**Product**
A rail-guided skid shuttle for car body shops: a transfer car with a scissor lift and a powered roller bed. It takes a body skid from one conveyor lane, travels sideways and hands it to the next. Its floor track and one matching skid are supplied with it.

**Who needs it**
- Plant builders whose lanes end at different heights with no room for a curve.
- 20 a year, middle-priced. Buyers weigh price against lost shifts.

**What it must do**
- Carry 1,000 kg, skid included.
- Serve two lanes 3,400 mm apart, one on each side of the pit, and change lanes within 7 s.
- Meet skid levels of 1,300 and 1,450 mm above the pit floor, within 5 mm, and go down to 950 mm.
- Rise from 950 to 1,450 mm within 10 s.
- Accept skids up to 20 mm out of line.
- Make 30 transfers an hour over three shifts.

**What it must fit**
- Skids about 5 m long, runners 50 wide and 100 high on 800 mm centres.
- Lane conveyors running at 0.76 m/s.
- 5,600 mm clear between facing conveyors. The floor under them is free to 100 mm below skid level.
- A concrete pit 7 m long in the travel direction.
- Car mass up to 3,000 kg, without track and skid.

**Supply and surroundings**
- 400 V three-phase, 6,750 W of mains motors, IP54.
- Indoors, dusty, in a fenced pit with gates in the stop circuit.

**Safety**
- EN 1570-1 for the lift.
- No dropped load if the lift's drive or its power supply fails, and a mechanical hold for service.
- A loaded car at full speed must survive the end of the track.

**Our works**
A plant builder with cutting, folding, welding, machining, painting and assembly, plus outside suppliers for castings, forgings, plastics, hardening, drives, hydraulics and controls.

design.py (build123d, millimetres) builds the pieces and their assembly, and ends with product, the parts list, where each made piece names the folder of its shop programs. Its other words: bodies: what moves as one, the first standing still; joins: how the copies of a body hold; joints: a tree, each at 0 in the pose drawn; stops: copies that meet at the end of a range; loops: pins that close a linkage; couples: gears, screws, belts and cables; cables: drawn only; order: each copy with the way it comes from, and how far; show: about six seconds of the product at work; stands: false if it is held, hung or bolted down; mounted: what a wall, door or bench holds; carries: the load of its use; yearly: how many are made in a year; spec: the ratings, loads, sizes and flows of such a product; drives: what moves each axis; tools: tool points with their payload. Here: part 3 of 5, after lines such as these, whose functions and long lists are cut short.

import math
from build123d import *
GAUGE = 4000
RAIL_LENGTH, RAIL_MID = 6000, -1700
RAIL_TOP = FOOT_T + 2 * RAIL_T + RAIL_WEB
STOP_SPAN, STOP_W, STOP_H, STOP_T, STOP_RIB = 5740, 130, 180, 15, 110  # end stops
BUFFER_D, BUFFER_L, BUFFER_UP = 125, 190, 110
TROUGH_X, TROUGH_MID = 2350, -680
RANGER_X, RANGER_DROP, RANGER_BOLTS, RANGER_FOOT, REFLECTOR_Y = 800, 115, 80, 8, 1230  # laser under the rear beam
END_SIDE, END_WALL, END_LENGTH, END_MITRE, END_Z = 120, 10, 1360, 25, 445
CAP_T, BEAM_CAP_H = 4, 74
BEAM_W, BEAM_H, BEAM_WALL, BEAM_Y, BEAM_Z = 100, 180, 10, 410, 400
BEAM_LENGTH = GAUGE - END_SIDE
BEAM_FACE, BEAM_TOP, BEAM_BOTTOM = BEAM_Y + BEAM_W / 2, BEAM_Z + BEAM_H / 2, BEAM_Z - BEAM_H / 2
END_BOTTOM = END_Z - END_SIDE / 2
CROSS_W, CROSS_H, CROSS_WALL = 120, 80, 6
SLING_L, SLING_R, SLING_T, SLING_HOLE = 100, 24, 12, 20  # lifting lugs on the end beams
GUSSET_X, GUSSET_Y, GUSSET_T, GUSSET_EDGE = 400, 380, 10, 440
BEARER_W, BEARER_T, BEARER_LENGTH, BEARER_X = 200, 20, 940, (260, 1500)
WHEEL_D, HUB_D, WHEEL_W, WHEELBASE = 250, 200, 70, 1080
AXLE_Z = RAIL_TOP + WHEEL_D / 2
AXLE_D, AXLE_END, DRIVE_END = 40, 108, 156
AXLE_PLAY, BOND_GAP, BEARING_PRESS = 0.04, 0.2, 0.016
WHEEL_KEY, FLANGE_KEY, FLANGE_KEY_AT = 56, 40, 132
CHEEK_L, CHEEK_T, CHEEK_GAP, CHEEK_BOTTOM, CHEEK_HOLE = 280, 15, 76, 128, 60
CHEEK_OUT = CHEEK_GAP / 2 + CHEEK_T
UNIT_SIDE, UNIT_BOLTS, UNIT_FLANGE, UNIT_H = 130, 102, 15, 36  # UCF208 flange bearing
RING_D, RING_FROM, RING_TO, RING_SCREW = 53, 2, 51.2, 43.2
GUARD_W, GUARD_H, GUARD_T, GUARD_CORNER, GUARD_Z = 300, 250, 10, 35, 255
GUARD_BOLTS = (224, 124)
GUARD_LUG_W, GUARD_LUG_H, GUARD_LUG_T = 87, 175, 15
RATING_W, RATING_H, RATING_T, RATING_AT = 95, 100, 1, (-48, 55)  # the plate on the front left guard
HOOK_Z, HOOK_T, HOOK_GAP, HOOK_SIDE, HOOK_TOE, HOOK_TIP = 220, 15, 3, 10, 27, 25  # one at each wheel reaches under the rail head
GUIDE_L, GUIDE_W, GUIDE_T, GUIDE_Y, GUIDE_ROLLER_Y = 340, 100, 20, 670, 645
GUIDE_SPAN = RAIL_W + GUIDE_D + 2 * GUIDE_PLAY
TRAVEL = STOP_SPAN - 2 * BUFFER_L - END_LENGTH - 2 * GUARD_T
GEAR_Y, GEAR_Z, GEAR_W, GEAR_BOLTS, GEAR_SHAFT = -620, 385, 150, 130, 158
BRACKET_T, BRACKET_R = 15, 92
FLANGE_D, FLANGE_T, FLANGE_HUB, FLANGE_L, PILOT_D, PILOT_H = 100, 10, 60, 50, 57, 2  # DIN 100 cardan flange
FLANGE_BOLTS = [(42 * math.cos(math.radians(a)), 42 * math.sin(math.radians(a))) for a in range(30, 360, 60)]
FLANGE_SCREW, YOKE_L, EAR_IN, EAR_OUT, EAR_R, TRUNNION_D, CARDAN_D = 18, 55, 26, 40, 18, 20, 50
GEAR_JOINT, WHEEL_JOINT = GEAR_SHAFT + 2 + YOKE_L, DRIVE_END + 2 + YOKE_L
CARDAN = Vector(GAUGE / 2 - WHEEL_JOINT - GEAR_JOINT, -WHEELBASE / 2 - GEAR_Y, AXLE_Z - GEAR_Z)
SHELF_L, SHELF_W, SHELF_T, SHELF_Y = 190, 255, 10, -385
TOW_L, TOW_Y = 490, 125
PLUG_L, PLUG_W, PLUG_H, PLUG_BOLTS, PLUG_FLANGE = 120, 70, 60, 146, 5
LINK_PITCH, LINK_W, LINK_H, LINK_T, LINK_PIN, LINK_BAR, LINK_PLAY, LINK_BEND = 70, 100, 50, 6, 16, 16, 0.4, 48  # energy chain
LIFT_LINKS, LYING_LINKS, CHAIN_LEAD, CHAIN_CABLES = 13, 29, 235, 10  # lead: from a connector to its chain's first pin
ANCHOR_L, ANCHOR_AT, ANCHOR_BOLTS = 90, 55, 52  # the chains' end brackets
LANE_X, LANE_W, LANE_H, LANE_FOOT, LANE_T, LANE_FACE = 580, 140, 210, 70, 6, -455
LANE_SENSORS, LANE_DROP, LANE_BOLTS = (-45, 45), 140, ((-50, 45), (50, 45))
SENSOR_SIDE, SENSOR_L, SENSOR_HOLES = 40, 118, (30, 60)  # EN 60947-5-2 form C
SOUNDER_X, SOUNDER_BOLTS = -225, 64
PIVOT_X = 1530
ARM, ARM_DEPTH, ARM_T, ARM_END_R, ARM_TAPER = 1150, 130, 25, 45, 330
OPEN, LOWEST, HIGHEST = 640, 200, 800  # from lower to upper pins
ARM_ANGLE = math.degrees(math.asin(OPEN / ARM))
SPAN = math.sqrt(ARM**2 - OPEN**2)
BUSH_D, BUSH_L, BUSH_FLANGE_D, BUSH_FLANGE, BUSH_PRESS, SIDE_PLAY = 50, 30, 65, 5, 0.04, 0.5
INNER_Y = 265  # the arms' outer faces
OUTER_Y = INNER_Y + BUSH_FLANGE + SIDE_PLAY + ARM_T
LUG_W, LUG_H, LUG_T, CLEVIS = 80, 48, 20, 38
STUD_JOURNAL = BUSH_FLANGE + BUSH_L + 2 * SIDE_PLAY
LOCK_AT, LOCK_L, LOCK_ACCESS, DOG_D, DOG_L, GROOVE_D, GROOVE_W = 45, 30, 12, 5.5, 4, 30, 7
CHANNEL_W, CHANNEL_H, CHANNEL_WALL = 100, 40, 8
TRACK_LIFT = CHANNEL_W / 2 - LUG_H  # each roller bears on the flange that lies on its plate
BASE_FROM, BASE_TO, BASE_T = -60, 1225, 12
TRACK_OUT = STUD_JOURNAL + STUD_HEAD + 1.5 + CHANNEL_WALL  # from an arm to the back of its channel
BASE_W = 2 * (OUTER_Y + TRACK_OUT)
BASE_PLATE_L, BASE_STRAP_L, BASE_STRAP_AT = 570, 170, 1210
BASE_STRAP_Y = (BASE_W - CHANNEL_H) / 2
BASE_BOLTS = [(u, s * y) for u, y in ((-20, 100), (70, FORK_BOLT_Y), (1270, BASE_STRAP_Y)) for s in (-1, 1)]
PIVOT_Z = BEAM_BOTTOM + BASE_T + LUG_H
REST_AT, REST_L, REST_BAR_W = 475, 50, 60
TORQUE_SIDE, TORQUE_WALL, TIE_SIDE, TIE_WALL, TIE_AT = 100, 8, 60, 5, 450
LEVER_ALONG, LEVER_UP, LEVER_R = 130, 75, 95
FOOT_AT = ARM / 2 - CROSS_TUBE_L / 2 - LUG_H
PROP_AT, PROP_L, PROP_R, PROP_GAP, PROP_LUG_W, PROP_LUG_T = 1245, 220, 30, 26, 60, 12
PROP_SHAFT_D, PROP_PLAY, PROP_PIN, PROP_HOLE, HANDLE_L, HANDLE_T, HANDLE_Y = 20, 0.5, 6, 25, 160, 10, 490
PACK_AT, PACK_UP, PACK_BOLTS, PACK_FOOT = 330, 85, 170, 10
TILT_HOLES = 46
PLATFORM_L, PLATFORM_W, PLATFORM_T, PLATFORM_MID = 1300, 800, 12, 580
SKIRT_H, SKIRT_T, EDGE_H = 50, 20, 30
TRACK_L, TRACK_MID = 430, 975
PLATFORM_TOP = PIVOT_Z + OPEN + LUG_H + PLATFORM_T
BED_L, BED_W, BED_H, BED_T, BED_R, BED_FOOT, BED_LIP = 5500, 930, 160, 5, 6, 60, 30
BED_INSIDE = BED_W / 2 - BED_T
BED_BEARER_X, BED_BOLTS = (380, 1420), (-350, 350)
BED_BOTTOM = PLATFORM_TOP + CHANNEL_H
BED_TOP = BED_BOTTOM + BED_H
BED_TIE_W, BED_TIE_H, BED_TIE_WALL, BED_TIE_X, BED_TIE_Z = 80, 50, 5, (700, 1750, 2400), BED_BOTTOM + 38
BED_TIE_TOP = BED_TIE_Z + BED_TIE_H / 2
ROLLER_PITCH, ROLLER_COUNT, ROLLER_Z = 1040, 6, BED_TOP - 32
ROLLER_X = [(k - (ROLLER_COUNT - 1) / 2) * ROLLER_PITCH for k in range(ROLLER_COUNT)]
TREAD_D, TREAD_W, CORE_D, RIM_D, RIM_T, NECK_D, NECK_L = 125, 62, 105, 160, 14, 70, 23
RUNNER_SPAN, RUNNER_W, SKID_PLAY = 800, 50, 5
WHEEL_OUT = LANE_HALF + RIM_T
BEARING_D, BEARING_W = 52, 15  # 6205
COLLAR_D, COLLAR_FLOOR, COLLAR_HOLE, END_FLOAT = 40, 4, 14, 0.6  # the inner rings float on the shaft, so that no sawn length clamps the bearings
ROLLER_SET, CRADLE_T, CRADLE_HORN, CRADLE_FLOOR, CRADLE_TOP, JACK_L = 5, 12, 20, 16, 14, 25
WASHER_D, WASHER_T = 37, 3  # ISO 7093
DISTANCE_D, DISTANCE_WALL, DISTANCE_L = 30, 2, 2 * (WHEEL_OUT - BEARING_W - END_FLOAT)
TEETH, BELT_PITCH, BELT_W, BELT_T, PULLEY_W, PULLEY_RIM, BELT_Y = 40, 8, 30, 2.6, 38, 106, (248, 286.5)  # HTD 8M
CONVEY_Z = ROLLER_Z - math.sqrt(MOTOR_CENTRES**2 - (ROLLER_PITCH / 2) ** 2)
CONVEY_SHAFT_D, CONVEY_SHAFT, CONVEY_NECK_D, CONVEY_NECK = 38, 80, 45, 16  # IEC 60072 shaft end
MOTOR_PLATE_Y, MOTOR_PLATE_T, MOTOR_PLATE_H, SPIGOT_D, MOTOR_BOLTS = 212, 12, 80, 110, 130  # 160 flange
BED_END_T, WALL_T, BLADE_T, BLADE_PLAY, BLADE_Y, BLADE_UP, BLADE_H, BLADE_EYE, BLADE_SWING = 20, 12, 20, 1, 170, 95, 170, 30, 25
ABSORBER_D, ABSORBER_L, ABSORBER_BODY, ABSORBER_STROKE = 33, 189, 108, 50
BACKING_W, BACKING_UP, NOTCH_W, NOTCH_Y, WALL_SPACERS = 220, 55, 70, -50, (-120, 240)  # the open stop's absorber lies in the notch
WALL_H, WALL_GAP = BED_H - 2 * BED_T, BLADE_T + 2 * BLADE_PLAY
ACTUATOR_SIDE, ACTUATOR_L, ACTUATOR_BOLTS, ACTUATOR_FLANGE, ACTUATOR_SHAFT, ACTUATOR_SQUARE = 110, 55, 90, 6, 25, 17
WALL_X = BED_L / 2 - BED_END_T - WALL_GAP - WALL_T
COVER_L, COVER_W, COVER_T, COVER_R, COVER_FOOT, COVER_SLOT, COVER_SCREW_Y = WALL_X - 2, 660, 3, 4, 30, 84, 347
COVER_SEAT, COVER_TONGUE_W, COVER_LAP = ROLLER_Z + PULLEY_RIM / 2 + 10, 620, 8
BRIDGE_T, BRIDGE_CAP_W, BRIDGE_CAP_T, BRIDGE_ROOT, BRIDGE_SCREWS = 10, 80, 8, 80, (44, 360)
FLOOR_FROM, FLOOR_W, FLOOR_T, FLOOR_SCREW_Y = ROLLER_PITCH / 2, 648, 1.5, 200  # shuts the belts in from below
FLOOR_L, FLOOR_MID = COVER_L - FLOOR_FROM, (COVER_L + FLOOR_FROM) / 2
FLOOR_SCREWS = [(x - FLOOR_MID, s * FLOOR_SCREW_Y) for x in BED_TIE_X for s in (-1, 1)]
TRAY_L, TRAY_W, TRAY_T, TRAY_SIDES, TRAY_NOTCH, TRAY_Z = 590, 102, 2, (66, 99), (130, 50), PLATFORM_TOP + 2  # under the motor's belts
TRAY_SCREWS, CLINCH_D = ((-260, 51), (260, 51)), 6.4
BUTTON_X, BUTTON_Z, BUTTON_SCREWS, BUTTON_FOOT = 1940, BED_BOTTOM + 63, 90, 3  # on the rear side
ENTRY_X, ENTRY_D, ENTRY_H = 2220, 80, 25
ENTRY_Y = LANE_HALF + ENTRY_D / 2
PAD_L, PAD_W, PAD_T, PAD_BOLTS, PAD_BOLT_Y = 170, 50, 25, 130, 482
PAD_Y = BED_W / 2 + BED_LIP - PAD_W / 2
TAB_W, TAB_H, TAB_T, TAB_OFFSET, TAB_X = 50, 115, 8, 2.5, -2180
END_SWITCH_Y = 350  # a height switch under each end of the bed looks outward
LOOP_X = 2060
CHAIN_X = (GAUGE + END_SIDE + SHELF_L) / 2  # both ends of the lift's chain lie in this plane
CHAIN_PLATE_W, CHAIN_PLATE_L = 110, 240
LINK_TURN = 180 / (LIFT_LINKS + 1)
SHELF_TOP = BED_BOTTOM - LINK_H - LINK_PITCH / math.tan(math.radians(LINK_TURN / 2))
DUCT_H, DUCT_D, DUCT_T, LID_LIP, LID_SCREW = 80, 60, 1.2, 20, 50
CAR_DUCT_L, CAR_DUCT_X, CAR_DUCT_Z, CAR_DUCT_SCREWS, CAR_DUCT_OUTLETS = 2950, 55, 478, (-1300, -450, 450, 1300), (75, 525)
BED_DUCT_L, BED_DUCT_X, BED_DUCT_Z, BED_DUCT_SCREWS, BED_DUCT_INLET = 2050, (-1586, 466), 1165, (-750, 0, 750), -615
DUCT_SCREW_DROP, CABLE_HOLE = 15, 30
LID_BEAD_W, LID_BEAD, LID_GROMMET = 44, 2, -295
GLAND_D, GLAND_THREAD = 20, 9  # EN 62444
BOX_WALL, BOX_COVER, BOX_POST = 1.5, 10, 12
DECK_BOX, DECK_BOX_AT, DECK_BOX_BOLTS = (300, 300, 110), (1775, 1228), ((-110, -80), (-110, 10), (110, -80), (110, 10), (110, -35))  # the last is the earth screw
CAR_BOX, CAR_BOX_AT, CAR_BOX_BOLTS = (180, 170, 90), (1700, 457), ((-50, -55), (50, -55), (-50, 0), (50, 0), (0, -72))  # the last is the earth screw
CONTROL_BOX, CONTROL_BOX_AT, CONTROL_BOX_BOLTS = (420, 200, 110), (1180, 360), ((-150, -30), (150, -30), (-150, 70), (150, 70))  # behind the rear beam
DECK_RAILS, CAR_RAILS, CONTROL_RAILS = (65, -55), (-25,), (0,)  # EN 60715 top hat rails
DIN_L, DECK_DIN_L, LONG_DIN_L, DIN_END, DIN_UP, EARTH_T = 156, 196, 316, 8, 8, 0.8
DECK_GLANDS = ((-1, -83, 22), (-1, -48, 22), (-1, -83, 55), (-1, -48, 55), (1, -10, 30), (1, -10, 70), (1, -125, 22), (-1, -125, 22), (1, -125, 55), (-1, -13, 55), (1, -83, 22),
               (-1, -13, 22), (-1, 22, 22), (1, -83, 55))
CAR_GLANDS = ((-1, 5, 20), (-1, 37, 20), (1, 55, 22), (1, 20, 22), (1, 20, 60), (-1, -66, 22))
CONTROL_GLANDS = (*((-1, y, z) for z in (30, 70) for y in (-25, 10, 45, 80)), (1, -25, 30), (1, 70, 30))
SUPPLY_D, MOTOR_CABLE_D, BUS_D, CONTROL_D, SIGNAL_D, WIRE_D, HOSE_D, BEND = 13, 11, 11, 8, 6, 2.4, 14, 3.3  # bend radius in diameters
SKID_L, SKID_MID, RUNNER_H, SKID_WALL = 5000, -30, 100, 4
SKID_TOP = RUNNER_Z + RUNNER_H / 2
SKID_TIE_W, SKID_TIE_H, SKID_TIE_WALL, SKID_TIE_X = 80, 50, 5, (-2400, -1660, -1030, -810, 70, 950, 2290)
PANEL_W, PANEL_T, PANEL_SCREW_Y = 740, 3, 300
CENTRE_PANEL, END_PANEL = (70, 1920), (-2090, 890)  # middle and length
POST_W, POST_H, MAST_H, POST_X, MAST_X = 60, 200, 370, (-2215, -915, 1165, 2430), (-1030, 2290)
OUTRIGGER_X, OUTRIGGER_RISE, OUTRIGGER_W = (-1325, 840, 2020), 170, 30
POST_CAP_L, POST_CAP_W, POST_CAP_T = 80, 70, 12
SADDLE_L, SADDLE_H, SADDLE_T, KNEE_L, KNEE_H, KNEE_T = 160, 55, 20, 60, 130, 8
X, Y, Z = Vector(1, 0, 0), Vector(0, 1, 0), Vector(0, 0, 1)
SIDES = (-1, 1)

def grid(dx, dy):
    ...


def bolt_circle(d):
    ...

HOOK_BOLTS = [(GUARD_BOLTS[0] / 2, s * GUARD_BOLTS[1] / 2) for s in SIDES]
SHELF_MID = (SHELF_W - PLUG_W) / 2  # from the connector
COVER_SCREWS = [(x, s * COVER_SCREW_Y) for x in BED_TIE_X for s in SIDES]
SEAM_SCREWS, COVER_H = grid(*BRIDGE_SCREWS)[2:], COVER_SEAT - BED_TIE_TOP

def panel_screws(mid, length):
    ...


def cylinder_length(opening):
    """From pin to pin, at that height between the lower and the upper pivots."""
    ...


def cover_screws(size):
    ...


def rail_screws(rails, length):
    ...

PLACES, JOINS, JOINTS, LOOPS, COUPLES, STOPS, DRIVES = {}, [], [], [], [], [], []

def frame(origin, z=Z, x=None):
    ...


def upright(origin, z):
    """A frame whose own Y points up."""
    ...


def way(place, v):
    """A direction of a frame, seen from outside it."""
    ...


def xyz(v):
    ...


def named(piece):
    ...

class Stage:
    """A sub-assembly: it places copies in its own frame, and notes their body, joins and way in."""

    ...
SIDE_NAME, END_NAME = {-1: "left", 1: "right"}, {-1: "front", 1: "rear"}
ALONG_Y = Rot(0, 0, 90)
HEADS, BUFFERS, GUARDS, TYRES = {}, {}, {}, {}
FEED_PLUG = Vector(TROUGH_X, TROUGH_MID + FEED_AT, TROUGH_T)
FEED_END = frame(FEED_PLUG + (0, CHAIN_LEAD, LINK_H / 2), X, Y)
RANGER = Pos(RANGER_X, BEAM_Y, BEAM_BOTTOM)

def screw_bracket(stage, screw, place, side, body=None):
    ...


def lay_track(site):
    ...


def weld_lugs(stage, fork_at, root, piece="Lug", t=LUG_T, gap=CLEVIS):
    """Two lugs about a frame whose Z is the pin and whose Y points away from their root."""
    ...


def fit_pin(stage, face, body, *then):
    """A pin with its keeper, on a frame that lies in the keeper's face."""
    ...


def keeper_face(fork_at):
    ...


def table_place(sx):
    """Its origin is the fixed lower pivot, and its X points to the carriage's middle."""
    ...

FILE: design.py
def prop_fork(sx):
    return table_place(sx) * frame((PROP_AT, 0, 0), -Y, X)


def guard_place(sx, sy):
    return upright((sx * GAUGE / 2, sy * END_LENGTH / 2, GUARD_Z), sy * Y)


def hook_place(sx, sy):
    """On a wheel's inner side; its X points away from the car and its Y up."""
    return upright((sx * GAUGE / 2, sy * (WHEELBASE - CHEEK_L) / 2, HOOK_Z), -sx * Y)

def weld_carriage(car):
    beams = [car.put("Front beam", Pos(0, -BEAM_Y, BEAM_Z))]
    cross = car.put("Cross beam", Pos(0, 0, BEAM_TOP - CROSS_H / 2) * ALONG_Y, 200 * Z, weld=beams)
    beams.append(car.put("Rear beam", Pos(0, BEAM_Y, BEAM_Z), 200 * Y, weld=[cross]))
    slope = math.radians(END_MITRE)
    for sx in SIDES:
        x = sx * GAUGE / 2
        end = car.put("End beam", Pos(x, 0, END_Z) * ALONG_Y, 200 * sx * X, weld=beams)
        for sy, beam in zip(SIDES, beams):
            out = Vector(0, sy * math.cos(slope), math.sin(slope))
            car.put("End cap", frame((x, sy * (END_LENGTH - END_SIDE * math.tan(slope)) / 2, END_Z), out, X), 100 * out, weld=[end])
            car.put("Beam cap", upright((sx * BEAM_LENGTH / 2, sy * BEAM_Y, BEAM_BOTTOM + CAP_T + BEAM_CAP_H / 2), sx * X), -100 * Z, weld=[beam])
            car.put("Gusset", frame((sx * BEAM_LENGTH / 2, sy * GUSSET_EDGE, BEAM_TOP + GUSSET_T * (sx != sy)), sx * sy * Z, -sx * X), 100 * Z, weld=[beam])
            car.put("Lifting lug", upright((x - SLING_T / 2, sy * BEAM_Y, END_Z + END_SIDE / 2), X), 100 * Z, weld=[end])
            cheeks = []
            for s in SIDES:
                cheeks.append(car.put("Wheel cheek", upright((x + s * CHEEK_GAP / 2, sy * WHEELBASE / 2, AXLE_Z), s * X), -300 * Z, weld=[end]))
                lug = frame((x + s * (CHEEK_OUT + GUARD_LUG_W / 2), sy * (END_LENGTH / 2 - GUARD_LUG_T), GUARD_Z), sy * Y, s * X)
                car.put("Guard lug", lug, 100 * sy * Y, weld=cheeks[-1:])
            lug = frame((x + sx * (CHEEK_OUT + GUARD_LUG_W / 2), sy * (WHEELBASE - CHEEK_L) / 2, HOOK_Z), sy * Y, sx * X)
            car.put("Guard lug", lug, 100 * sx * X, weld=[cheeks[sx > 0]])  # for the rail hook
            if sx > 0:
                car.put("Guide plate", frame((x, sy * GUIDE_Y, CHEEK_BOTTOM - GUIDE_T), Z, sy * X), -100 * Z, weld=cheeks)
        bearers = [car.put("Table bearer", frame((sx * at, 0, BEAM_BOTTOM - BEARER_T), Z, -sx * Y), -200 * Z, weld=beams) for at in BEARER_X]
        weld_lugs(car, prop_fork(sx), bearers[0], "Prop lug", PROP_LUG_T, PROP_GAP)
    car.put("Connector shelf", Pos(CHAIN_X, SHELF_Y + SHELF_MID, SHELF_TOP - SHELF_T), 100 * X, weld=[end])
    car.put("Tow arm", Pos(TROUGH_X + (SHELF_L - TOW_L) / 2, TOW_Y + SHELF_MID, END_BOTTOM - SHELF_T), -300 * Z, weld=[end])
    car.put("Drive bracket", upright((-GEAR_W / 2 - BRACKET_T, GEAR_Y, GEAR_Z), X), -200 * Y, weld=beams[:1])


PHASE = X.cross(CARDAN).normalized()  # square to the plane in which both cardan shafts bend


def fit_flange(car, face, body):
    """A keyed drive flange, on a frame that lies in its face."""
    car.put("Flange key", face * Pos(0, 0, FLANGE_KEY_AT - AXLE_END - FLANGE_L), way(face, X) * 30, body=body)
    return car.put("Drive flange", face * Pos(0, 0, -FLANGE_L), way(face, Z) * 60, body=body)


def axle_place(sx, sy):
    return frame((sx * GAUGE / 2, sy * WHEELBASE / 2, AXLE_Z), -sx * X, PHASE if sy < 0 else Z)


def fit_wheel(car, sx, sy):
    body, centre = f"{END_NAME[sy]} {SIDE_NAME[sx]} wheel", axle_place(sx, sy)
    wheel = car.part(body, body, centre)
    hub = wheel.put("Wheel hub", Location())
    TYRES[sx, sy] = wheel.put("Wheel tyre", Location(), 80 * Z, glue=[hub])
    car.take(wheel, -300 * sy * Y)
    shaft = car.part(body + " axle", body, centre)
    shaft.put("Drive axle" if sy < 0 else "Idle axle", Location())
    shaft.put("Wheel key", Location(), 30 * X)
    car.take(shaft, -sx * 200 * X)
    for s in SIDES:
        out = s * X
        face = upright(centre.position + out * CHEEK_OUT, out)
        car.put("Axle spacer", frame(centre.position + out * WHEEL_W / 2, out), 130 * out, body=body)
        car.step([car.add("Bearing housing", face), car.add("Bearing insert", face, body)], 110 * out)
        car.screw("Bolt M14x30", face, grid(UNIT_BOLTS, UNIT_BOLTS), UNIT_FLANGE, then=[30 * out])
        car.screw("Set screw M8x8", face * frame((0, (AXLE_PLAY - AXLE_D) / 2 - 8, RING_SCREW), -Y), body=body)
    car.joint(body, "carriage", body, frame(centre.position, X))
    COUPLES.append({"follows": body, "drive": "travel", "friction": True, "between": [TYRES[sx, sy], HEADS[sx]]})


def fit_travel_drive(car):
    centre = Vector(0, GEAR_Y, GEAR_Z)
    motor = [car.add("Travel gearmotor", Pos(centre)), car.add("Travel output shaft", frame(centre, X, PHASE), "travel output")]
    car.step(motor, 100 * X, -400 * Y)
    car.screw("Bolt M12x35", upright(centre - X * (GEAR_W / 2 + BRACKET_T), -X), bolt_circle(GEAR_BOLTS))
    car.joint("travel output", "carriage", "travel output", frame(centre, X))
    DRIVES.append({"joint": "travel", "by": motor, "rated": 2880, "peak": 4600, "speed": 1000, "brake": True})
    for sx in SIDES:
        side = SIDE_NAME[sx]
        wheel, inner, tube, outer = f"front {side} wheel", f"{side} inner cross", f"{side} cardan", f"{side} outer cross"
        faces = {"travel output": frame(centre + sx * X * (GEAR_JOINT - YOKE_L), sx * X, PHASE), wheel: axle_place(sx, -1) * Pos(0, 0, WHEEL_JOINT - YOKE_L)}
        pushed_back = {fit_flange(car, face, body): xyz(way(face, Z) * -(PILOT_H + 0.5)) for body, face in faces.items()}
        near, far = ((face * Pos(0, 0, YOKE_L)).position for face in faces.values())
        along = (far - near).normalized()
        across = along.cross(PHASE)
        unit = [car.add("Cardan yoke", face, body) for body, face in faces.items()]
        unit += [car.add("Cardan cross", frame(at, along, PHASE), body) for at, body in ((near, inner), (far, outer))]
        car.step([*unit, car.add("Cardan tube", frame(near, along, across), tube)], -300 * Z)
        car.steps[-1]["aside"] = pushed_back
        for body, face in faces.items():
            car.screw("Set screw M8x10", face * frame((0, (AXLE_PLAY - AXLE_D) / 2 - 10, FLANGE_SCREW - FLANGE_L), -Y), body=body)
            back = face * Rot(180, 0, 0)
            for spot in FLANGE_BOLTS:
                car.screw("Cap screw M8x20", back, [spot], FLANGE_T, body, [way(back, Vector(spot))])
        car.joint(inner, "travel output", inner, frame(near, PHASE))
        car.joint(tube, inner, tube, frame(near, across))
        car.joint(outer, tube, outer, frame(far, across))
        for s in SIDES:
            car.loop(outer, wheel, frame(far + PHASE * s * (EAR_IN + EAR_OUT) / 2, PHASE))


def fit_stud_roller(stage, kind, name, place):
    stage.step([stage.add(f"{kind} stud", place), stage.add(f"{kind} roller", place, name)], way(place, Z) * 60)
    stage.joint(name, stage.body, name, place)


def fit_switch(stage, place, piece="Proximity switch"):
    stage.put(piece, place, way(place, Z) * 50)
    stage.screw("Cap screw M5x45", place, grid(*SENSOR_HOLES)[::3], SENSOR_SIDE)  # two, across the corners


def fit_connector(stage, place, screw):
    stage.put("Connector", place, way(place, Z) * 80)
    stage.screw(screw, place, [(s * PLUG_BOLTS / 2, 0) for s in SIDES], PLUG_FLANGE)


def fit_duct(stage, piece, place, screws, then, grommet, openings):
    stage.put(piece, place, -20 * Y, then)
    stage.screw("Button screw M5x8", place * upright((0, -DUCT_T, -DUCT_SCREW_DROP), -Y), [(x, 0) for x in screws])
    for opening in openings:
        stage.put(grommet, place * opening, way(opening, Z) * 20)
    stage.put(piece + " lid", place, -20 * Y, then)
    stage.screw("Lid screw", place, [(x, -LID_SCREW) for x in screws], DUCT_H / 2 + DUCT_T)


MODULES = {"Conveyor inverter": (72, 128, 90), "Safety relay": (22.5, 99, 95), "Fieldbus module": (30, 124, 70), "Contactor": (45, 58, 62), "Terminal block": (30, 55, 45), "Fuse block": (30, 55, 45),
           "Lift controller": (110, 100, 70), "Signal terminals": (42, 90, 70), "Contact extension": (22.5, 99, 95), "Reversing driver": (17.5, 62, 80)}
RAILS = {"Module rail": DIN_L, "Deck module rail": DECK_DIN_L, "Long module rail": LONG_DIN_L}


def fit_box(stage, piece, place, size, bolts, screw, glands, rows, kind="Module rail", earth=True):
    out = way(place, Z)
    stage.put(piece, place, 150 * out)
    stage.screw(screw, place, bolts[:-1] if earth else bolts, BOX_WALL)
    if earth:
        stud = place * Pos(*bolts[-1], BOX_WALL)
        stage.put("Toothed lock washer", stud, 150 * out)
        stage.put("Earth lug", stud * Pos(0, 0, EARTH_T), 150 * out)
        stage.screw("Cap screw M8x16", stud, z=2 * EARTH_T)
    for s in SIDES:
        entries = [place * frame((side * size[0] / 2, y, z), side * X, Z) for side, y, z in glands if side == s]
        stage.step([stage.add("Cable gland", entry) for entry in entries], way(place, X) * s * 20)
        stage.step([stage.add("Gland nut", entry * frame((0, 0, -BOX_WALL), -Z, X)) for entry in entries], way(place, X) * s * -15, 150 * out)
    for k, (y, modules) in enumerate(rows):
        row = stage.part(f"{piece.lower()} row {k + 1}", place=place * Pos(0, y, DIN_UP))
        rail = row.put(kind, Location())
        x = -sum(MODULES[m][0] + 0.5 for m in modules) / 2
        for module in modules:
            row.put(module, Pos(x + MODULES[module][0] / 2, 0, 0), RAILS[kind] * X, clamp=[rail])
            x += MODULES[module][0] + 0.5
        stage.take(row, 150 * out)
        stage.screw("Button screw M5x8", place, rail_screws([y], RAILS[kind]), DIN_UP + 1)
    stage.put(piece + " cover", place * Pos(0, 0, size[2]), 50 * out)
    stage.screw("Button screw M5x20", place, cover_screws(size), size[2] + BOX_COVER)


CAR_BOX_PLACE = upright((CAR_BOX_AT[0], -BEAM_FACE, CAR_BOX_AT[1]), -Y)
DECK_BOX_PLACE = upright((DECK_BOX_AT[0], -BED_W / 2 - BED_LIP, DECK_BOX_AT[1]), -Y)
CONTROL_BOX_PLACE = upright((CONTROL_BOX_AT[0], BEAM_FACE, CONTROL_BOX_AT[1]), Y)
LOWER_PLUG = Vector(CHAIN_X, SHELF_Y, SHELF_TOP)
UPPER_PLUG = Vector(LOOP_X, (PLUG_W - BED_W) / 2, BED_BOTTOM)
TOW_PLUG = Vector(TROUGH_X, TOW_Y, END_BOTTOM - SHELF_T)
TOW_END = frame(TOW_PLUG + (0, CHAIN_LEAD, -LINK_H / 2), X, -Y)


def build_carriage(site):
    car = Stage("carriage", "carriage")
    weld_carriage(car)
    for sx in SIDES:
        for sy in SIDES:
            fit_wheel(car, sx, sy)
            GUARDS[sx, sy] = car.put("Wheel guard", guard_place(sx, sy), 50 * sy * Y)
            car.screw("Bolt M12x25", guard_place(sx, sy), grid(*GUARD_BOLTS), GUARD_T)
            guide = Vector((GAUGE + sx * GUIDE_SPAN) / 2, sy * GUIDE_ROLLER_Y, CHEEK_BOTTOM)
            fit_stud_roller(car, "Guide", f"{END_NAME[sy]} {SIDE_NAME[sx]} guide", frame(guide - Z * GUIDE_T, -Z, sy * Y))
            car.put("Washer M16", Pos(guide), 20 * Z, 100 * sx * X)
            car.put("Guide nut", Pos(guide + Z * WASHER_T), 17 * Z, 100 * sx * X)
    car.put("Rating plate", guard_place(-1, -1) * Pos(*RATING_AT, GUARD_T), -50 * Y, glue=[GUARDS[-1, -1]])
    fit_travel_drive(car)
    lane = Pos(LANE_X, LANE_FACE, BEAM_BOTTOM)
    car.put("Lane bracket", lane, -100 * Z)
    car.screw("Cap screw M8x16", lane * Rot(0, 180, 0), LANE_BOLTS, LANE_T)
    for x in LANE_SENSORS:
        fit_switch(car, lane * frame((x, 0, -LANE_DROP), -Y, -X))
    sounder = Pos(SOUNDER_X, BEAM_Y, BEAM_TOP)
    car.put("Sounder", sounder, 100 * Z)
    car.screw("Cap screw M6x16", sounder, [(s * SOUNDER_BOLTS / 2, 0) for s in SIDES], 8)
    car.put("Distance sensor", RANGER, -100 * Z)
    car.screw("Cap screw M6x16", RANGER * Rot(0, 180, 0), [(s * RANGER_BOLTS / 2, 0) for s in SIDES], RANGER_FOOT)
    fit_connector(car, Pos(LOWER_PLUG), "Cap screw M8x16")
    fit_connector(car, frame(TOW_PLUG, -Z, X), "Cap screw M8x16")
    car.put("Chain bracket with bores", TOW_END, -80 * Z)
    screw_bracket(car, "Cap screw M8x16", TOW_END, 1)
    modules = ["Signal terminals", "Signal terminals", "Safety relay", "Safety relay", "Lift controller", "Signal terminals"]
    fit_box(car, "Control box", CONTROL_BOX_PLACE, CONTROL_BOX, CONTROL_BOX_BOLTS, "Cap screw M8x10", CONTROL_GLANDS, [(CONTROL_RAILS[0], modules)], "Long module rail", earth=False)
    fit_box(car, "Carriage box", CAR_BOX_PLACE, CAR_BOX, CAR_BOX_BOLTS, "Cap screw M8x10", CAR_GLANDS, [(CAR_RAILS[0], ["Contactor", "Terminal block", "Contactor"])])
    outlets = [Pos(x, -DUCT_D / 2, DUCT_T - DUCT_H / 2) for x in CAR_DUCT_OUTLETS]
    fit_duct(car, "Carriage duct", Pos(CAR_DUCT_X, -BEAM_FACE, CAR_DUCT_Z), CAR_DUCT_SCREWS, 150 * Z, "Duct grommet", outlets)
    car.put("Duct grommet", upright((CAR_DUCT_X + LID_GROMMET, LID_BEAD - BEAM_FACE - DUCT_D - 2 * DUCT_T, CAR_DUCT_Z), -Y), -20 * Y)
    site.take(car, 600 * Z)
    for sx in SIDES:
        for sy in SIDES:
            hook = hook_place(sx, sy)
            site.put("Rail hook", hook * Pos(0, 0, -HOOK_T * (sx != sy)), 100 * sx * X, body="carriage")
            heads = frame(hook.position, -sy * Y, sx * X)
            site.screw("Bolt M12x30", heads, HOOK_BOLTS, HOOK_T, "carriage")
    # Its weight keeps the car on the rails; the hooks run clear, and catch it when it pitches at the buffers
    back = RAIL_MID + STOP_SPAN / 2 - BUFFER_L - END_LENGTH / 2 - GUARD_T
    site.joint("travel", "track", "carriage", frame((GAUGE / 2, 0, RAIL_TOP), Y), "slide", range=[back - TRAVEL, back], lifts_off=True)
    STOPS.extend({"joint": "travel", "at": at, "between": [GUARDS[1, sy], BUFFERS[1, sy]]} for sy, at in zip(SIDES, (back - TRAVEL, back)))


INNER = Pos(SPAN / 2, 0, OPEN / 2) * Rot(0, -ARM_ANGLE, 0)  # along each arm pair, from the centre pin to its rollers
OUTER = Pos(SPAN / 2, 0, OPEN / 2) * Rot(0, ARM_ANGLE, 0)
LEVER_FORK = frame((LEVER_ALONG, 0, LEVER_UP), -Y, (LEVER_UP, 0, -LEVER_ALONG))
FOOT_FORK = frame((FOOT_AT, 0, 0), -Y, Z)
CYLINDER_AXIS = ((INNER * LEVER_FORK).position - (OUTER * FOOT_FORK).position).normalized()
BARREL = frame((OUTER * FOOT_FORK).position, CYLINDER_AXIS, Y)
PACK = Pos(PACK_AT, 0, -LUG_H)
TILT = INNER * frame((-TIE_AT, 0, TIE_SIDE / 2), Z, Y)


def pivot_fork(s, face, z, up):
    """The lugs about an arm whose outer face lies at face; the keeper is on their inner side."""
    return frame((0, s * (face + BUSH_FLANGE + SIDE_PLAY - CLEVIS / 2), z), -s * Y, s * up * X)


def weld_arm(pair, piece, s, face, tubes):
    """One arm, with its two bosses, onto the tubes of its pair; gives the arm, the seats of its bushes and its middle boss."""
    # Each boss is welded all round on the side where it stands proud; its flush face stays clean for the bush's flange.
    # The centre boss has a fillet of 6 throat there and its bevel welded full as well; that seam is dressed flush before boring
    arm = pair.part(f"{END_NAME[s]} arm")
    name = arm.put(piece, frame((0, s * face + ARM_T * (s < 0), 0), -Y, X), weld=tubes)
    end = arm.put("Arm boss", frame((-ARM / 2, s * face, 0), -s * Y), -50 * s * Y, weld=[name])
    seats = {end: frame((-ARM / 2, s * face, 0), s * Y)}
    if piece == "Inner arm":  # the long boss reaches into the torque tube
        middle = arm.put("Centre boss", frame((0, s * face, 0), -s * Y, Z), -50 * s * Y, weld=[name])
    else:  # the bush's flange lies between the arms
        middle = arm.put("Arm boss", frame((0, s * (face - ARM_T), 0), s * Y), 50 * s * Y, weld=[name])
        seats[middle] = frame((0, s * (face - ARM_T), 0), -s * Y)
    pair.take(arm, 100 * s * Y)
    return name, seats, middle


def press_bushes(pair, seats):
    for seat, place in seats.items():
        pair.put("Bush", place, way(place, Z) * 40, press=[seat])


def fit_arm_roller(scissor, pair, arm, name, s, face):
    """A bushed roller on its headed stud, at an arm's free end."""
    roller = Stage(name, name, pair.place * frame((ARM / 2, s * face, 0), s * Y))
    seat = Pos(0, 0, BUSH_FLANGE + SIDE_PLAY)
    tread = roller.put("Arm roller", seat)
    roller.put("Bush", seat * Rot(180, 0, 0), -40 * Z, press=[tread])
    roller.put("Roller stud", Location(), 70 * Z, body=pair.body, press=[arm])
    scissor.take(roller, 40 * s * Y)
    roller.joint(name, pair.body, name, seat)


def build_table(site, sx):
    side = SIDE_NAME[sx]
    inner, outer, barrel, rod = (f"{side} {b}" for b in ("inner arms", "outer arms", "barrel", "rod"))
    table = Stage(f"{side} table", "carriage", table_place(sx))

    floor = -LUG_H - BASE_T
    plates = [table.put("Base plate", Pos(BASE_FROM + BASE_PLATE_L / 2, 0, floor))]
    channels = [table.put("Base channel", frame(((BASE_FROM + BASE_TO) / 2, s * BASE_W / 2, TRACK_LIFT), -s * Y, X), 150 * Z, weld=plates) for s in SIDES]
    for s, channel in zip(SIDES, channels):
        table.put("Base strap", Pos(BASE_STRAP_AT, s * BASE_STRAP_Y, floor), -50 * Z, weld=[channel])
    table.put("Rest bar", Pos(REST_AT, 0, floor - BEARER_T) * ALONG_Y, -50 * Z, weld=plates)
    for s in SIDES:
        weld_lugs(table, pivot_fork(s, INNER_Y, 0, 1), plates[0])
        table.put("Rest block", frame((REST_AT, s * (INNER_Y - ARM_T / 2) + LUG_T / 2, -LUG_H), -Y, X), 150 * Z, weld=plates)

    scissor = table.part("scissor", inner)
    pair = rising = table.part("inner pair", inner, INNER)
    # The cylinder's two forks are welded and drilled on their bare tubes, before the arms cover their axes
    drilled = pair.part("lever fork, drilled")
    tubes = [drilled.put("Torque tube", ALONG_Y)]
    for s in SIDES:
        drilled.put("Lever", LEVER_FORK * Pos(0, 0, s * (CLEVIS + LUG_T) / 2 - LUG_T / 2), -s * 300 * Y, weld=tubes)
    pair.take(drilled)
    first = weld_arm(pair, "Inner arm", -1, INNER_Y, tubes)
    tubes += [pair.put("Arm tie", Pos(s * TIE_AT, 0, 0) * ALONG_Y, 100 * Y, weld=first[:1]) for s in SIDES]
    second = weld_arm(pair, "Inner arm", 1, INNER_Y, tubes)
    press_bushes(pair, first[1] | second[1])
    scissor.take(pair)
    pair = table.part("outer pair", outer, OUTER)
    drilled = pair.part("foot fork, drilled")
    tubes = [drilled.put("Cross tube", Pos(ARM / 2, 0, 0) * ALONG_Y)]
    weld_lugs(drilled, FOOT_FORK, tubes[0])
    pair.take(drilled)
    arms = [weld_arm(pair, "Outer arm", s, OUTER_Y, tubes) for s in SIDES]
    press_bushes(pair, arms[0][1] | arms[1][1])
    scissor.take(pair, 1150 * X)
    for s, (inside, _, seat), (outside, _, _) in zip(SIDES, (first, second), arms):
        fit_arm_roller(scissor, rising, inside, f"{side} upper {END_NAME[s]} roller", s, INNER_Y)
        fit_arm_roller(scissor, pair, outside, f"{side} lower {END_NAME[s]} roller", s, OUTER_Y)
        scissor.put("Arm pin", INNER * frame((0, s * INNER_Y, 0), s * Y), 110 * s * Y, press=[seat])
    scissor.screw("Dog point set screw M8x30", INNER, [(0, s * (INNER_Y - LOCK_AT)) for s in SIDES], GROOVE_D / 2 + LOCK_L)
    table.take(scissor, 326 * X, 750 * Z)
    for s in SIDES:
        fit_pin(table, keeper_face(pivot_fork(s, INNER_Y, 0, 1)), "carriage")

    top = (INNER * LEVER_FORK).position
    ram = [table.add("Cylinder barrel", BARREL, barrel), table.add("Cylinder rod", frame(top, CYLINDER_AXIS, Y), rod)]
    table.step(ram, 160 * Z, 800 * CYLINDER_AXIS)
    fit_pin(table, keeper_face(OUTER * FOOT_FORK), outer, -100 * X, -200 * Z)
    fit_pin(table, keeper_face(INNER * LEVER_FORK), inner)
    table.put("Power pack", PACK, 20 * Z, 290 * X, -300 * Z)
    table.screw("Bolt M10x20", PACK, [(s * PACK_BOLTS / 2, 0) for s in SIDES], PACK_FOOT, then=(200 * Z, -60 * X))
    table.put("Tilt sensor", TILT, way(TILT, Z) * 50, body=inner)
    table.screw("Button screw M5x10", TILT, [(s * TILT_HOLES / 2, 0) for s in SIDES], 5, inner)

    platform = table.part("platform", "deck", Pos(0, 0, OPEN))
    # Its forks are drilled from the open sides; the skirts are stitched on afterwards, with the plate clamped flat and both pins in the jig
    drilled = platform.part("forks, drilled")
    sheet = [drilled.put("Platform", Pos(PLATFORM_MID, 0, LUG_H))]
    for s in SIDES:
        drilled.put("Upper track", frame((TRACK_MID, s * (INNER_Y + TRACK_OUT), -TRACK_LIFT), -s * Y, X), -150 * Z, weld=sheet)
        weld_lugs(drilled, pivot_fork(s, OUTER_Y, 0, -1), sheet[0])
    platform.take(drilled)
    rims = [(kind, place, platform.put(f"{kind} skirt", place, -100 * Z, weld=sheet)) for s in SIDES for kind, place in (
        ("Side", Pos(PLATFORM_MID, s * (PLATFORM_W - SKIRT_T) / 2, LUG_H - SKIRT_H)), ("End", Pos(PLATFORM_MID + s * (PLATFORM_L - SKIRT_T) / 2, 0, LUG_H - SKIRT_H) * ALONG_Y))]
    for kind, place, skirt in rims:
        platform.put(f"{kind} safety edge", place, -100 * Z, glue=[skirt])
    tip = 8  # the platform is tipped about the rollers, and its tracks are slid over them
    table.take(platform, way(Rot(0, tip, 0), X) * 260, 300 * Z)
    table.steps[-1]["turn"] = {"at": xyz((table.place * Pos(SPAN, 0, OPEN)).position), "axis": xyz(way(table.place, Y)), "angle": tip}
    for s in SIDES:
        fit_pin(table, keeper_face(pivot_fork(s, OUTER_Y, OPEN, -1)), "deck", -150 * Z)
    site.take(table, 400 * Z)
    site.screw("Bolt M12x30", table.place, BASE_BOLTS, -LUG_H, "carriage", [220 * Z])

    table.joint(inner, "carriage", inner, frame((0, 0, 0), Y))
    table.joint(outer, inner, outer, frame((SPAN / 2, 0, OPEN / 2), Y))
    table.loop(outer, "deck", frame((0, 0, OPEN), Y))
    for track, row, face, z in (("carriage", "lower", OUTER_Y, 0), ("deck", "upper", INNER_Y, OPEN)):
        table.loop(track, f"{side} {row} front roller", frame((SPAN, -face - STUD_JOURNAL / 2, z), Y), type="slot", along=xyz(X))
    table.joint(barrel, outer, barrel, frame(BARREL.position, Y))
    now = cylinder_length(OPEN)
    table.joint(f"{side} cylinder", barrel, rod, BARREL, "slide", range=[cylinder_length(LOWEST) - now, cylinder_length(HIGHEST) - now])
    table.loop(rod, inner, frame(top, Y))
    return ram


def fit_prop(site, sx):
    name, fork_at = f"{SIDE_NAME[sx]} prop", prop_fork(sx)
    prop = site.put("Service prop", fork_at * Pos(0, 0, -ARM_T / 2), 250 * Z, body=name)
    lever = Stage(f"{name} lever", name, frame(fork_at.position, Y, -sx * X))
    shaft = lever.put("Prop shaft", Location())
    lever.put("Prop handle", Pos(0, 0, HANDLE_Y), 30 * Z, weld=[shaft])
    site.take(lever, 520 * Y)
    site.put("Spring pin", Pos(fork_at.position - Z * PROP_R), 80 * Z, body=name, press=[prop, shaft])
    site.joint(name, "carriage", name, fork_at, range=[0, 180])
    STOPS.extend({"joint": name, "at": angle, "between": [prop, named("Table bearer")[sx + 1]]} for angle in (0, 180))


# Toward each end, by the tie that carries it: a slow-down switch outboard of the second tie, and a stop switch inboard of the third
SKID_SWITCHES = {sx * x: upright((sx * (x + 25 * out), -RUNNER_SPAN / 2, BED_TIE_TOP + TAB_H / 2), sx * out * X) for sx in SIDES for x, out in zip(BED_TIE_X[1:], (1, -1))}
END_SWITCHES = {sx: frame((sx * (BED_L - TAB_H) / 2, END_SWITCH_Y, BED_BOTTOM + BED_T), -Z, sx * Y) for sx in SIDES}
HANGING_TAB = frame((TAB_X, 15 - BED_W / 2, BED_BOTTOM - TAB_H / 2), Y, X)
ON_TAB = Pos(0, TAB_OFFSET, TAB_T)
BUTTON_PLACE = upright((BUTTON_X, BED_W / 2, BUTTON_Z), Y)
CONVEY_MOTOR = frame((0, MOTOR_PLATE_Y, CONVEY_Z), Y, X)


def weld_bed(bed):
    halves, splices = {}, []
    for sy in SIDES:
        side = bed.part(f"{END_NAME[sy]} side", place=Rot(0, 0, 90 + sy * 90) * Pos(0, -BED_W / 2, BED_BOTTOM))
        pair = [side.put("Bed side left", Location())]
        pair.append(side.put("Bed side right", Location(), 100 * X, weld=pair))
        splices.append(side.put("Splice plate", upright((0, BED_T, BED_H / 2), Y), 100 * Y, weld=pair))
        side.step([side.add("Roller cradle", upright((x, BED_T, ROLLER_Z - BED_BOTTOM), Y), weld=[pair[x > 0]]) for x in ROLLER_X], 100 * Y)
        halves[sy, sy], halves[sy, -sy] = pair
        bed.take(side, 300 * sy * Y)
        if sy < 0:
            ties = {x: bed.put("Bed tie", Pos(x, 0, BED_TIE_Z) * ALONG_Y, 200 * Z, weld=[pair[x > 0]]) for x in (s * x for s in SIDES for x in BED_TIE_X)}
    JOINS.extend([tie, halves[1, math.copysign(1, x)], "weld"] for x, tie in ties.items())
    inner = []
    for sx in SIDES:
        sides = [halves[sy, sx] for sy in SIDES]
        wall = upright((sx * WALL_X, 0, BED_BOTTOM + BED_H / 2), sx * X)
        walls = [bed.put("Stop wall", wall, 100 * sx * X, weld=sides)]
        spacers = [bed.put("Wall spacer", wall * Pos(y, 0, WALL_T) * ALONG_Y, 100 * sx * X, weld=walls) for y in WALL_SPACERS]
        walls.append(bed.put("Bed end", wall * Pos(0, 0, WALL_T + WALL_GAP), 100 * sx * X, weld=sides + spacers))
        bed.put("Sensor tab", END_SWITCHES[sx], -100 * Z, weld=walls)
        inner += [bed.put("Bed bearer", Pos(sx * x, 0, PLATFORM_TOP) * ALONG_Y, -100 * Z, weld=sides) for x in BED_BEARER_X][:1]
        spot = (DECK_BOX_AT[0] + sx * DECK_BOX_BOLTS[-1][0], -BED_W / 2, DECK_BOX_AT[1] + sum(z for _, z in DECK_BOX_BOLTS[:2]) / 2)
        bed.put("Box block", frame(spot, -Y, Z), -100 * Y, weld=[halves[-1, 1]])
    bed.put("Motor plate", upright(CONVEY_MOTOR.position, Y), 250 * Z, weld=inner)
    web = bed.put("Bridge web", upright((-BRIDGE_T / 2, 0, ROLLER_Z), X), 200 * Z, weld=splices)
    bed.put("Bridge cap", Pos(0, 0, COVER_SEAT - BRIDGE_CAP_T) * ALONG_Y, 100 * Z, weld=[web])
    for x, tab in SKID_SWITCHES.items():
        bed.put("Sensor tab", tab, 150 * Z, weld=[ties[x]])
    bed.put("Sensor tab", HANGING_TAB, -100 * Z, weld=[halves[-1, -1]])
    bed.put("Chain plate", Pos(CHAIN_X, BED_FOOT - BED_W / 2 + CHAIN_PLATE_L / 2, BED_BOTTOM), -100 * Z, weld=[halves[-1, 1]])


def stop_place(sx):
    return upright((sx * WALL_X, sx * BLADE_Y, BED_BOTTOM + BLADE_UP), sx * X)


def fit_skid_stop(deck, sx):
    name, place = f"{SIDE_NAME[sx]} skid stop", stop_place(sx)
    deck.put("Skid stop", place * Pos(0, 0, WALL_T + BLADE_PLAY), 200 * Z, body=name)
    motor = [deck.add("Stop gearmotor", place), deck.add("Stop output shaft", place, name)]
    deck.step(motor, -60 * sx * X, 200 * Z)
    back = place * Rot(180, 0, 0)
    deck.screw("Cap screw M6x16", back, grid(ACTUATOR_BOLTS, ACTUATOR_BOLTS), ACTUATOR_FLANGE)
    deck.joint(name, "deck", name, place, range=[0, BLADE_SWING])
    DRIVES.append({"joint": name, "by": motor, "rated": 12, "peak": 20, "speed": 60, "brake": True})


def fit_absorber(deck, sx):
    name, tail = f"{SIDE_NAME[sx]} skid stop", stop_place(sx) * frame((-BLADE_Y, BLADE_H, WALL_T + BLADE_PLAY + BLADE_T), -Z, X)
    deck.put("Shock absorber", tail, -30 * sx * X, body=name)
    deck.put("Absorber nut", tail * Pos(0, 0, BLADE_T), -ABSORBER_L * sx * X, body=name)

def lift_chain():
    """The frames of the lower bracket, of each link and of the upper bracket; the links turn evenly through a half circle."""
    frames, pin = [], LOWER_PLUG + (0, CHAIN_LEAD, LINK_H / 2)
    for k in range(LIFT_LINKS + 2):
        along = way(Rot(k * LINK_TURN, 0, 0), Y)
        frames.append(frame(pin, X, along))
        pin += along * LINK_PITCH * (k > 0)
    return list(zip(["carriage", *(f"chain link {k + 1}" for k in range(LIFT_LINKS)), "deck"], frames))


def fit_lift_chain(deck):
    """Each link is snapped to the one before by springing its cheeks."""
    chain, meet = lift_chain(), LIFT_LINKS - 2
    for piece, (body, place), side in zip(("Chain bracket with pins", "Chain bracket with bores"), (chain[0], chain[-1]), SIDES):
        deck.put(piece, place, 400 * X, body=body)
        screw_bracket(deck, "Cap screw M8x16", place, side, body)
    deck.steps.extend({"put": [deck.add("Chain link", place, body)], "in_place": "opened"} for body, place in chain[1:-1])
    pins = [(before, after, place) for (before, _), (after, place) in zip(chain, chain[1:])]
    for before, after, place in pins[:meet]:
        deck.joint(after, before, after, place, range=[-LINK_TURN, LINK_BEND - LINK_TURN], limp=True)
    for before, after, place in pins[:meet:-1]:
        deck.joint(before, after, before, place, range=[LINK_TURN - LINK_BEND, LINK_TURN], limp=True)
    deck.loop(*pins[meet])


# The belt track (0 or 1) of each span, from the left; the motor stands between the third and the fourth roller.
BELT_TRACKS = (0, 1, 0, 1, 0, 1)


def conveyor_roller(bed, k, tracks):
    body = f"roller {k + 1}"
    roller = Stage(body, body, frame((ROLLER_X[k], 0, ROLLER_Z), Y, X))
    tube = roller.put("Roller tube", Location())
    pulleys = {t: roller.put("Roller pulley", Pos(0, 0, BELT_Y[t]), 200 * Z, clamp=[tube]) for t in tracks}
    roller.put("Distance tube", Pos(0, 0, -DISTANCE_L / 2), 850 * Z, body="deck")
    ends = [frame((0, 0, s * WHEEL_OUT), s * Z, s * X) for s in SIDES]
    for s, end in zip(SIDES, ends):
        wheel = roller.part(f"{END_NAME[s]} wheel", place=end)
        tread = core = wheel.put("Steel wheel" if k == 1 else "Roller wheel", Location(), press=[tube])  # the second roller drains static charge
        if k != 1:
            tread = wheel.put("Roller tread", Pos(0, 0, -RIM_T - TREAD_W), -100 * Z, glue=[core])
        seat = Pos(0, 0, -BEARING_W)
        wheel.step([wheel.add("Bearing outer ring", seat, press=[core]), wheel.add("Bearing inner ring", seat, "deck")], 30 * Z)
        roller.take(wheel, 80 * s * Z)
    roller.put("Roller shaft", Location(), 950 * Z, body="deck")
    for s, end in zip(SIDES, ends):
        roller.put("Shaft collar", end * Pos(0, 0, END_FLOAT), 40 * s * Z, body="deck")
    bed.take(roller, 200 * Z)  # the shaft is cut up to 0.5 short, and the bolts draw the webs' free upper edges in
    for sx in SIDES:
        jacks = upright((ROLLER_X[k], 0, ROLLER_Z), sx * X)
        bed.screw("Set screw M8x25", jacks, [(s * (BED_INSIDE - CRADLE_T / 2), 0) for s in SIDES], COLLAR_D / 2 + JACK_L)
    for s in SIDES:
        web = frame((ROLLER_X[k], s * BED_W / 2, ROLLER_Z), s * Y)
        bed.put("Washer M12", web, 40 * s * Y)
        bed.screw("Bolt M12x30", web, z=WASHER_T)
    bed.joint(body, "deck", body, roller.place)
    return body, roller.place.position, pulleys, tread


def build_bed(site):
    bed = Stage("bed", "deck")
    weld_bed(bed)
    site.take(bed, 200 * Z)
    deck = Stage("deck", "deck")
    deck.steps = site.steps
    deck.screw("Bolt M12x20", Location(), [(s * x, y) for s in SIDES for x in BED_BEARER_X for y in BED_BOLTS], PLATFORM_TOP + CHANNEL_WALL)
    for tab in (*SKID_SWITCHES.values(), *END_SWITCHES.values()):
        fit_switch(deck, tab * ON_TAB)
    fit_switch(deck, HANGING_TAB * ON_TAB, "Height sensor")
    for sx in SIDES:
        fit_skid_stop(deck, sx)
        floor = Pos(sx * FLOOR_MID, 0, BED_TIE_TOP) * Rot(0, 0, 90 - sx * 90)
        deck.put("Bed floor", floor, 200 * Z)
        deck.screw("Button screw M5x8", floor, FLOOR_SCREWS, FLOOR_T)
    motor = [deck.add("Conveyor gearmotor", CONVEY_MOTOR), deck.add("Conveyor output shaft", CONVEY_MOTOR, "conveyor output")]
    deck.step(motor, -20 * Y, -28 * Z, -85 * Y, -250 * Z)
    deck.screw("Bolt M8x20", CONVEY_MOTOR, bolt_circle(MOTOR_BOLTS), MOTOR_PLATE_T, then=[-250 * Z])
    deck.joint("conveyor output", "deck", "conveyor output", CONVEY_MOTOR)
    free = MOTOR_PLATE_Y + CONVEY_NECK + CONVEY_SHAFT + PULLEY_W
    pulleys = {t: deck.put("Motor pulley", CONVEY_MOTOR * Pos(0, 0, y - MOTOR_PLATE_Y), (free - y) * Y, -200 * Z, body="conveyor output", clamp=motor[1:]) for t, y in enumerate(BELT_Y)}
    shafts = [conveyor_roller(deck, k, range(len(BELT_Y)) if 0 < k < ROLLER_COUNT - 1 else [BELT_TRACKS[k]]) for k in range(ROLLER_COUNT)]
    shafts.insert(3, ("conveyor output", Vector(0, 0, CONVEY_Z), pulleys, None))
    for k, t in enumerate(BELT_TRACKS):
        leads, follows = (shafts[k + 1], shafts[k]) if k < 2 else (shafts[k], shafts[k + 1])
        a, b = leads[1], follows[1]
        loop = deck.add("Motor belt" if k in (2, 3) else "Roller belt", frame((a + b) / 2 + Y * BELT_Y[t], Y, b - a))
        deck.steps.append({"put": [loop], "in_place": "wound"})  # an endless belt, slipped over the rollers before they are bolted in
        COUPLES.append({"follows": follows[0], "drive": leads[0], "between": [follows[2][t], leads[2][t]], "belt": loop})
    tray = deck.part("belt tray", place=Pos(0, MOTOR_PLATE_Y + MOTOR_PLATE_T, TRAY_Z))
    sheet = tray.put("Belt tray", Location())
    tray.step([tray.add("Clinch nut M5", frame((x, TRAY_T, z), Y), press=[sheet]) for x, z in TRAY_SCREWS], 20 * Y)
    deck.take(tray, -150 * Z)
    deck.screw("Button screw M5x16", upright((0, MOTOR_PLATE_Y, TRAY_Z), -Y), TRAY_SCREWS)
    deck.put("Stop button", BUTTON_PLACE, 120 * Y)
    deck.screw("Button screw M5x8", BUTTON_PLACE, [(s * BUTTON_SCREWS / 2, 0) for s in SIDES], BUTTON_FOOT, then=[100 * Y])
    for sx in SIDES:
        cover = Pos(0, 0, BED_TIE_TOP) * Rot(0, 0, 90 - sx * 90)
        deck.put("Bed cover", cover, 200 * Z)
        deck.screw("Button screw M5x8", cover, COVER_SCREWS, COVER_T)
        deck.screw("Button screw M5x10", cover, SEAM_SCREWS, COVER_H + COVER_T)
        fit_absorber(deck, sx)
        for sy in SIDES:
            pad = frame((sx * ENTRY_X, sy * PAD_Y, BED_TOP), Z, sy * X)
            bolts = [(s * PAD_BOLTS / 2, PAD_BOLT_Y - PAD_Y) for s in SIDES]
            deck.put("Entry pad", pad, 50 * Z)
            deck.screw("Bolt M8x40", pad, bolts, PAD_T)
            deck.step([deck.add("Lock nut M8", pad * frame((x, y, -BED_T), -Z, X)) for x, y in bolts], -20 * Z)
            fit_stud_roller(deck, "Entry", f"{END_NAME[sy]} {SIDE_NAME[sx]} entry guide", pad * Pos(0, ENTRY_Y - PAD_Y, PAD_T))
    for x in BED_DUCT_X:
        fit_duct(deck, "Bed duct", Pos(x, -BED_W / 2, BED_DUCT_Z), BED_DUCT_SCREWS, -100 * Y, "Frame grommet", [upright((BED_DUCT_INLET, -DUCT_T, 0), -Y)])
    fit_connector(deck, frame(UPPER_PLUG, -Z, X), "Cap screw M8x20")
    deck.step([deck.add("Lock nut M8", Pos(UPPER_PLUG + (s * PLUG_BOLTS / 2, 0, BED_T))) for s in SIDES], 20 * Z)
    fit_lift_chain(deck)
    rows = zip(DECK_RAILS, (["Conveyor inverter", "Safety relay", "Contact extension", "Fieldbus module"],
                            ["Terminal block", "Fuse block", "Terminal block", "Reversing driver", "Reversing driver", "Terminal block"]))
    fit_box(deck, "Deck box", DECK_BOX_PLACE, DECK_BOX, DECK_BOX_BOLTS, "Cap screw M8x20", DECK_GLANDS, rows, "Deck module rail")
    DRIVES.append({"joint": "convey", "by": motor, "rated": 900, "peak": 1400, "speed": 760, "brake": True})
    return shafts[2]


def build_skid(site, roller):
    skid = Stage("skid", "skid", Pos(0, 0, SKID_TOP))
    runners = {-1: skid.put("Skid runner", Pos(SKID_MID, -RUNNER_SPAN / 2, -RUNNER_H / 2))}
    ties = {x: skid.put("Skid tie", Pos(x, 0, -SKID_TIE_H / 2) * ALONG_Y, 100 * Z, weld=[runners[-1]]) for x in SKID_TIE_X}
    runners[1] = skid.put("Skid runner", Pos(SKID_MID, RUNNER_SPAN / 2, -RUNNER_H / 2), 100 * Y, weld=list(ties.values()))
    located, last = [], []

    def cap(top, strut, saddle):
        name = skid.put("Post cap", Pos(top), 100 * Z, weld=[strut])
        if saddle:
            skid.put("Saddle", upright(top + Vector(0, SADDLE_T / 2, POST_CAP_T), -Y), 100 * Z, weld=[name])
        return top + Z * POST_CAP_T, name

    for s, runner in runners.items():
        y = s * RUNNER_SPAN / 2
        for sx in SIDES:
            skid.put("Runner cap", upright((SKID_MID + sx * SKID_L / 2, y, -RUNNER_H / 2), sx * X), 50 * sx * X, weld=[runner])
        for x in POST_X:
            post = skid.put("Skid post", frame((x, y, POST_H / 2), X, Z), 100 * Z, weld=[runner])
            for hand in SIDES if x == POST_X[0] else (-1,):
                skid.put("Post knee", upright((x + hand * POST_W / 2, y + hand * KNEE_T / 2, 0), -hand * Y), 250 * Z, weld=[runner, post])
            seat = cap(Vector(x, y, POST_H), post, x > 0)
            located += [seat] * (x < 0)
        last.append(post)
        for x in OUTRIGGER_X:
            strut = skid.put("Outrigger", frame((x, y + s * OUTRIGGER_RISE / 2, OUTRIGGER_RISE / 2), -s * X, (0, s, 1)), 100 * Z, weld=[runner])
            cap(Vector(x, y + s * OUTRIGGER_RISE, OUTRIGGER_RISE), strut, x == OUTRIGGER_X[1])
    skid.put("Skid tie", frame((POST_X[-1], 0, POST_H / 2), X, Y), 200 * X, weld=last)
    for x in MAST_X:
        located.append(cap(Vector(x, 0, MAST_H), skid.put("Skid mast", frame((x, 0, MAST_H / 2), X, Z), 100 * Z, weld=[ties[x]]), False))
    for top, name in located:
        skid.put("Locator", Pos(top), 50 * Z, press=[name])
    for piece, (mid, length) in (("Centre panel", CENTRE_PANEL), ("End panel", END_PANEL)):
        skid.put(piece, Pos(mid, 0, 0), 10 * Z, (-900 if mid < 0 else 40) * X, 500 * Z)
        skid.screw("Button screw M5x10", Pos(mid, 0, 0), panel_screws(mid, length), PANEL_T)
    site.take(skid, 300 * Z)
    # The rollers turn without end and hand the skid over to the next conveyor; the range is the stretch that this bed carries alone
    site.joint("convey", "deck", "skid", frame((0, 0, ROLLER_Z + TREAD_D / 2), X), "slide", range=[-2000, 2000], lifts_off=True, comes_out=True,
               after={f"{side} skid stop": BLADE_SWING for side in SIDE_NAME.values()})
    COUPLES.append({"follows": roller[0], "drive": "convey", "friction": True, "between": [roller[3], runners[1]]})


SITE = Stage("site", "track")
lay_track(SITE)
build_carriage(SITE)
# The deck has no slide of its own: the two scissors guide it straight up
SITE.joint("lift", "carriage", "deck", frame((-PIVOT_X, 0, PIVOT_Z + OPEN), Z), "slide", range=[LOWEST - OPEN, HIGHEST - OPEN])
RAMS = [build_table(SITE, sx) for sx in SIDES]
for hand in SIDES:
    fit_prop(SITE, hand)
# 180 and 200 bar on two pistons, at the worst leverage of 4.1, less a tenth for friction.
# Both cylinders lift together and the ratings are their sum; the brake is their seat valves
DRIVES.append({"joint": "lift", "by": RAMS[0], "rated": 24500, "peak": 27000, "speed": 67, "brake": True})
STOPS.append({"joint": "lift", "at": LOWEST - OPEN, "between": [named("Inner arm")[0], named("Rest block")[0]]})
build_skid(SITE, build_bed(SITE))

# ================================================================ cables and hoses
def run(d, *corners, body="carriage", finish="black rubber"):
    """A cable that is tied down along straight lines; each corner is rounded."""
    points = [Vector(p) for p in corners]
    ways = [(b - a).normalized() for a, b in zip(points, points[1:])]
    through = [(points[0], ways[0])]
    for p, come, go in zip(points[1:], ways, ways[1:]):
        cut = BEND * d * math.tan(math.radians(come.get_angle(go)) / 2)
        through += [(p - come * cut, come), (p + go * cut, go)]
    return hang(d, *((body, p, v) for p, v in [*through, (points[-1], ways[-1])]), finish=finish)


def hang(d, *through, finish="black rubber"):
    """A cable that is free between its points: body, place, direction."""
    return {"d": d, "finish": finish, "through": [[body, xyz(Vector(p)), xyz(Vector(v).normalized())] for body, p, v in through]}


def gland_mouths(place, size, glands):
    return [(place * Pos(side * (size[0] / 2 - GLAND_THREAD), y, z)).position for side, y, z in glands]


def at(p, **changes):
    """The point with some of x, y and z changed."""
    return Vector(changes.get("x", p.X), changes.get("y", p.Y), changes.get("z", p.Z))


def switch_lead(k, below=0):
    """The end of a proximity switch's cable stub, or a point straight out from it."""
    return (PLACES["Proximity switch"][k] * Pos(0, -SENSOR_L / 2 - 15 - below, SENSOR_SIDE / 2)).position


def feed_cables():
    """Connector to connector, through the floor chain and the lift's chain; each end is tied to its bracket's comb."""
    lying, cables = FEED_END * Pos(LYING_LINKS * LINK_PITCH, 0, 0), []
    on = lambda body, place, along, aside: (body, (place * Pos(along, 0, aside)).position, way(place, X))
    mouth = lambda body, plug, up, aside: (body, plug + (aside, PLUG_W / 2, up * LINK_H / 2), up * Y)
    (_, lower), *links, (_, upper) = lift_chain()
    for s, d in zip(SIDES, (SUPPLY_D, BUS_D)):
        aside = s * CHAIN_CABLES
        cables.append(hang(d, mouth("track", FEED_PLUG, 1, aside), on("track", lying, 0, aside), on("carriage", TOW_END, 0, aside), mouth("carriage", TOW_PLUG, -1, aside)))
        cables.append(hang(MOTOR_CABLE_D, mouth("carriage", LOWER_PLUG, 1, aside), on("carriage", lower, 0, aside), *(on(body, link, LINK_PITCH / 2, aside) for body, link in links),
                           on("deck", upper, 0, aside), on("deck", upper, ANCHOR_L, aside), mouth("deck", UPPER_PLUG, -1, aside + 40)))
        cables.append(hang(LINK_H, on("track", lying, 0, s * (LINK_W - LINK_H) / 2), on("carriage", TOW_END, 0, s * (LINK_W - LINK_H) / 2)))
    return cables
